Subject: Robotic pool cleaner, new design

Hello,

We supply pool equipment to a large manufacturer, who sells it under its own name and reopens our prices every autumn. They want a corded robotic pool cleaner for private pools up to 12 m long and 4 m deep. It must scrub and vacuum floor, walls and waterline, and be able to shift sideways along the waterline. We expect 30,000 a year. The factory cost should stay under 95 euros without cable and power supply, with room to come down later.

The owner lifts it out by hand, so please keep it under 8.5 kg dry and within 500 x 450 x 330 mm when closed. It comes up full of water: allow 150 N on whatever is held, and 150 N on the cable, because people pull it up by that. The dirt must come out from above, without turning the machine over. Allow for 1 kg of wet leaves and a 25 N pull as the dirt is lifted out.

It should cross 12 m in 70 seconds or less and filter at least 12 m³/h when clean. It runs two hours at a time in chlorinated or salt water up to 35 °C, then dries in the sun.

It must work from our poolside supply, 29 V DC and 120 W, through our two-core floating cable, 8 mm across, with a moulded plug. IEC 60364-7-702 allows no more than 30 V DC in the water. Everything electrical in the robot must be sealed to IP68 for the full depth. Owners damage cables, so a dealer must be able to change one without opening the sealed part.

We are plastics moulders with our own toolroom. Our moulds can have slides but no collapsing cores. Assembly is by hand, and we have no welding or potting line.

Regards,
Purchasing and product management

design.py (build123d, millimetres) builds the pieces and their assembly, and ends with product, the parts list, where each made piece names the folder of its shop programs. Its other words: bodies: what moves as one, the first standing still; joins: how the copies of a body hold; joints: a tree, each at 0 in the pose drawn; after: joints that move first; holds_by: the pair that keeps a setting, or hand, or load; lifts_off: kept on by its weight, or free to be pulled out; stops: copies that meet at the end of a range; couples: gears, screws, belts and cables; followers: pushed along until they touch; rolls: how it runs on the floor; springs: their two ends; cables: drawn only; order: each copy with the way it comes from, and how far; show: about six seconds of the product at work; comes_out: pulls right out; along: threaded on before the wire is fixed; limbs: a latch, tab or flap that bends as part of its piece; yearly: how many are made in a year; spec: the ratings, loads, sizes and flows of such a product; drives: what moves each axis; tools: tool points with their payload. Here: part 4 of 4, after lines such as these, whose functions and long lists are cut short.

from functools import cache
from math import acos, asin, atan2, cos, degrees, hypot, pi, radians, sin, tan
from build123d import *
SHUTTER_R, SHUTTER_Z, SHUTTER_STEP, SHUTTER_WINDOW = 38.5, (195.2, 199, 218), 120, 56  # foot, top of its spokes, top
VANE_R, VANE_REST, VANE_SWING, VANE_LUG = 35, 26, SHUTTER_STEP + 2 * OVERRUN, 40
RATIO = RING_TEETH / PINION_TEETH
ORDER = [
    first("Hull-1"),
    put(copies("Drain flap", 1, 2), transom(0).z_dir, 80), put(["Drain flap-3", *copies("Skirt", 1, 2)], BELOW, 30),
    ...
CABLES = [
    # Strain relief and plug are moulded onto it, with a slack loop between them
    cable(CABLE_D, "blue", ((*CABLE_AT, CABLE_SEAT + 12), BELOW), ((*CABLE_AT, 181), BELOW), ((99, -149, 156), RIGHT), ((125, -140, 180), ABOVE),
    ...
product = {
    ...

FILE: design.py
    "couples": [
        {"follows": "left wheel", "drive": "drive", "ratio": 1 / RATIO, "between": ["Front wheel-2", "Drive pinion-1"]},
        {"follows": "brush", "drive": "left wheel", "ratio": RATIO, "between": ["Brush pinion-1", "Front wheel-2"]},
        # The dogs drive one to one once they have met; the 290 degrees between them, which steer the robot, are this couple's backlash
        {"follows": "loose pinion", "drive": "brush", "ratio": 1, "between": ["Loose pinion-1", "Brush shaft-1"]},
        {"follows": "right wheel", "drive": "loose pinion", "ratio": 1 / RATIO, "between": ["Front wheel-1", "Loose pinion-1"]},
        {"follows": "roller", "drive": "left wheel", "between": ["Rear wheel-1", "Front wheel-2"], "belt": "Track-2"},
        {"follows": "idler", "drive": "right wheel", "between": ["Idler wheel-1", "Front wheel-1"], "belt": "Track-1"},
    ],
    "rolls": {"along": [0, -1, 0], "wheels": [["left wheel", "Front wheel-2"], ["right wheel", "Front wheel-1"], ["roller", "Rear wheel-1"], ["idler", "Idler wheel-1"]], "driven_by": "left wheel"},
    "drives": [
        {"joint": "drive", "by": ["Drive motor-1", "Drive shaft-1"], "rated": 1.2, "peak": 2.4, "speed": 630},
        {"joint": "impeller", "by": ["Pump motor-1", "Pump rotor-1"], "rated": 0.2, "peak": 0.3, "speed": 16800},
    ],
    "tools": [{"on": "Basket frame-1", "at": [0, 49, 100], "payload_kg": 1}],
    "cables": CABLES,
    "order": ORDER,
    "show": [
        {"move": {"basket": 140}, "seconds": 0.6},
        {"move": {"basket": 0}, "seconds": 0.5},
        {"move": {"basket handle": 90, "latch": 6}, "seconds": 0.4},
        {"move": {"lid": 90}, "seconds": 0.8},
        {"move": {"latch": 0}, "seconds": 0.1},
        {"move": {"drive": 945, "impeller": 2520, "vane": VANE_SWING}, "seconds": 1.5, "steady": True},
        {"move": {"vane": SHUTTER_STEP}, "seconds": 0.1},
        {"move": {"vane": 0, "shutter": SHUTTER_STEP}, "seconds": 0.4},
        {"move": {"drive": 0, "impeller": 5040, "vane": VANE_SWING}, "seconds": 1.5, "steady": True},
    ],
    "spec": {
        "size": [443, 402, None], "grams": 6500, "volts": 29, "watts": 120, "ip": 68,
        # The robot is drawn up by its cable and lifted out full of water, the basket full of wet leaves
        "loads": [{"on": "Handle-1", "newtons": 150, "way": [0, 0, 1], "at": [0, -171, 259]}, {"on": "Cable gland-1", "newtons": 150, "way": [0, 0, 1]},
                  {"on": "Basket handle-1", "newtons": 25, "way": [0, 0, 1]}],
    },
}
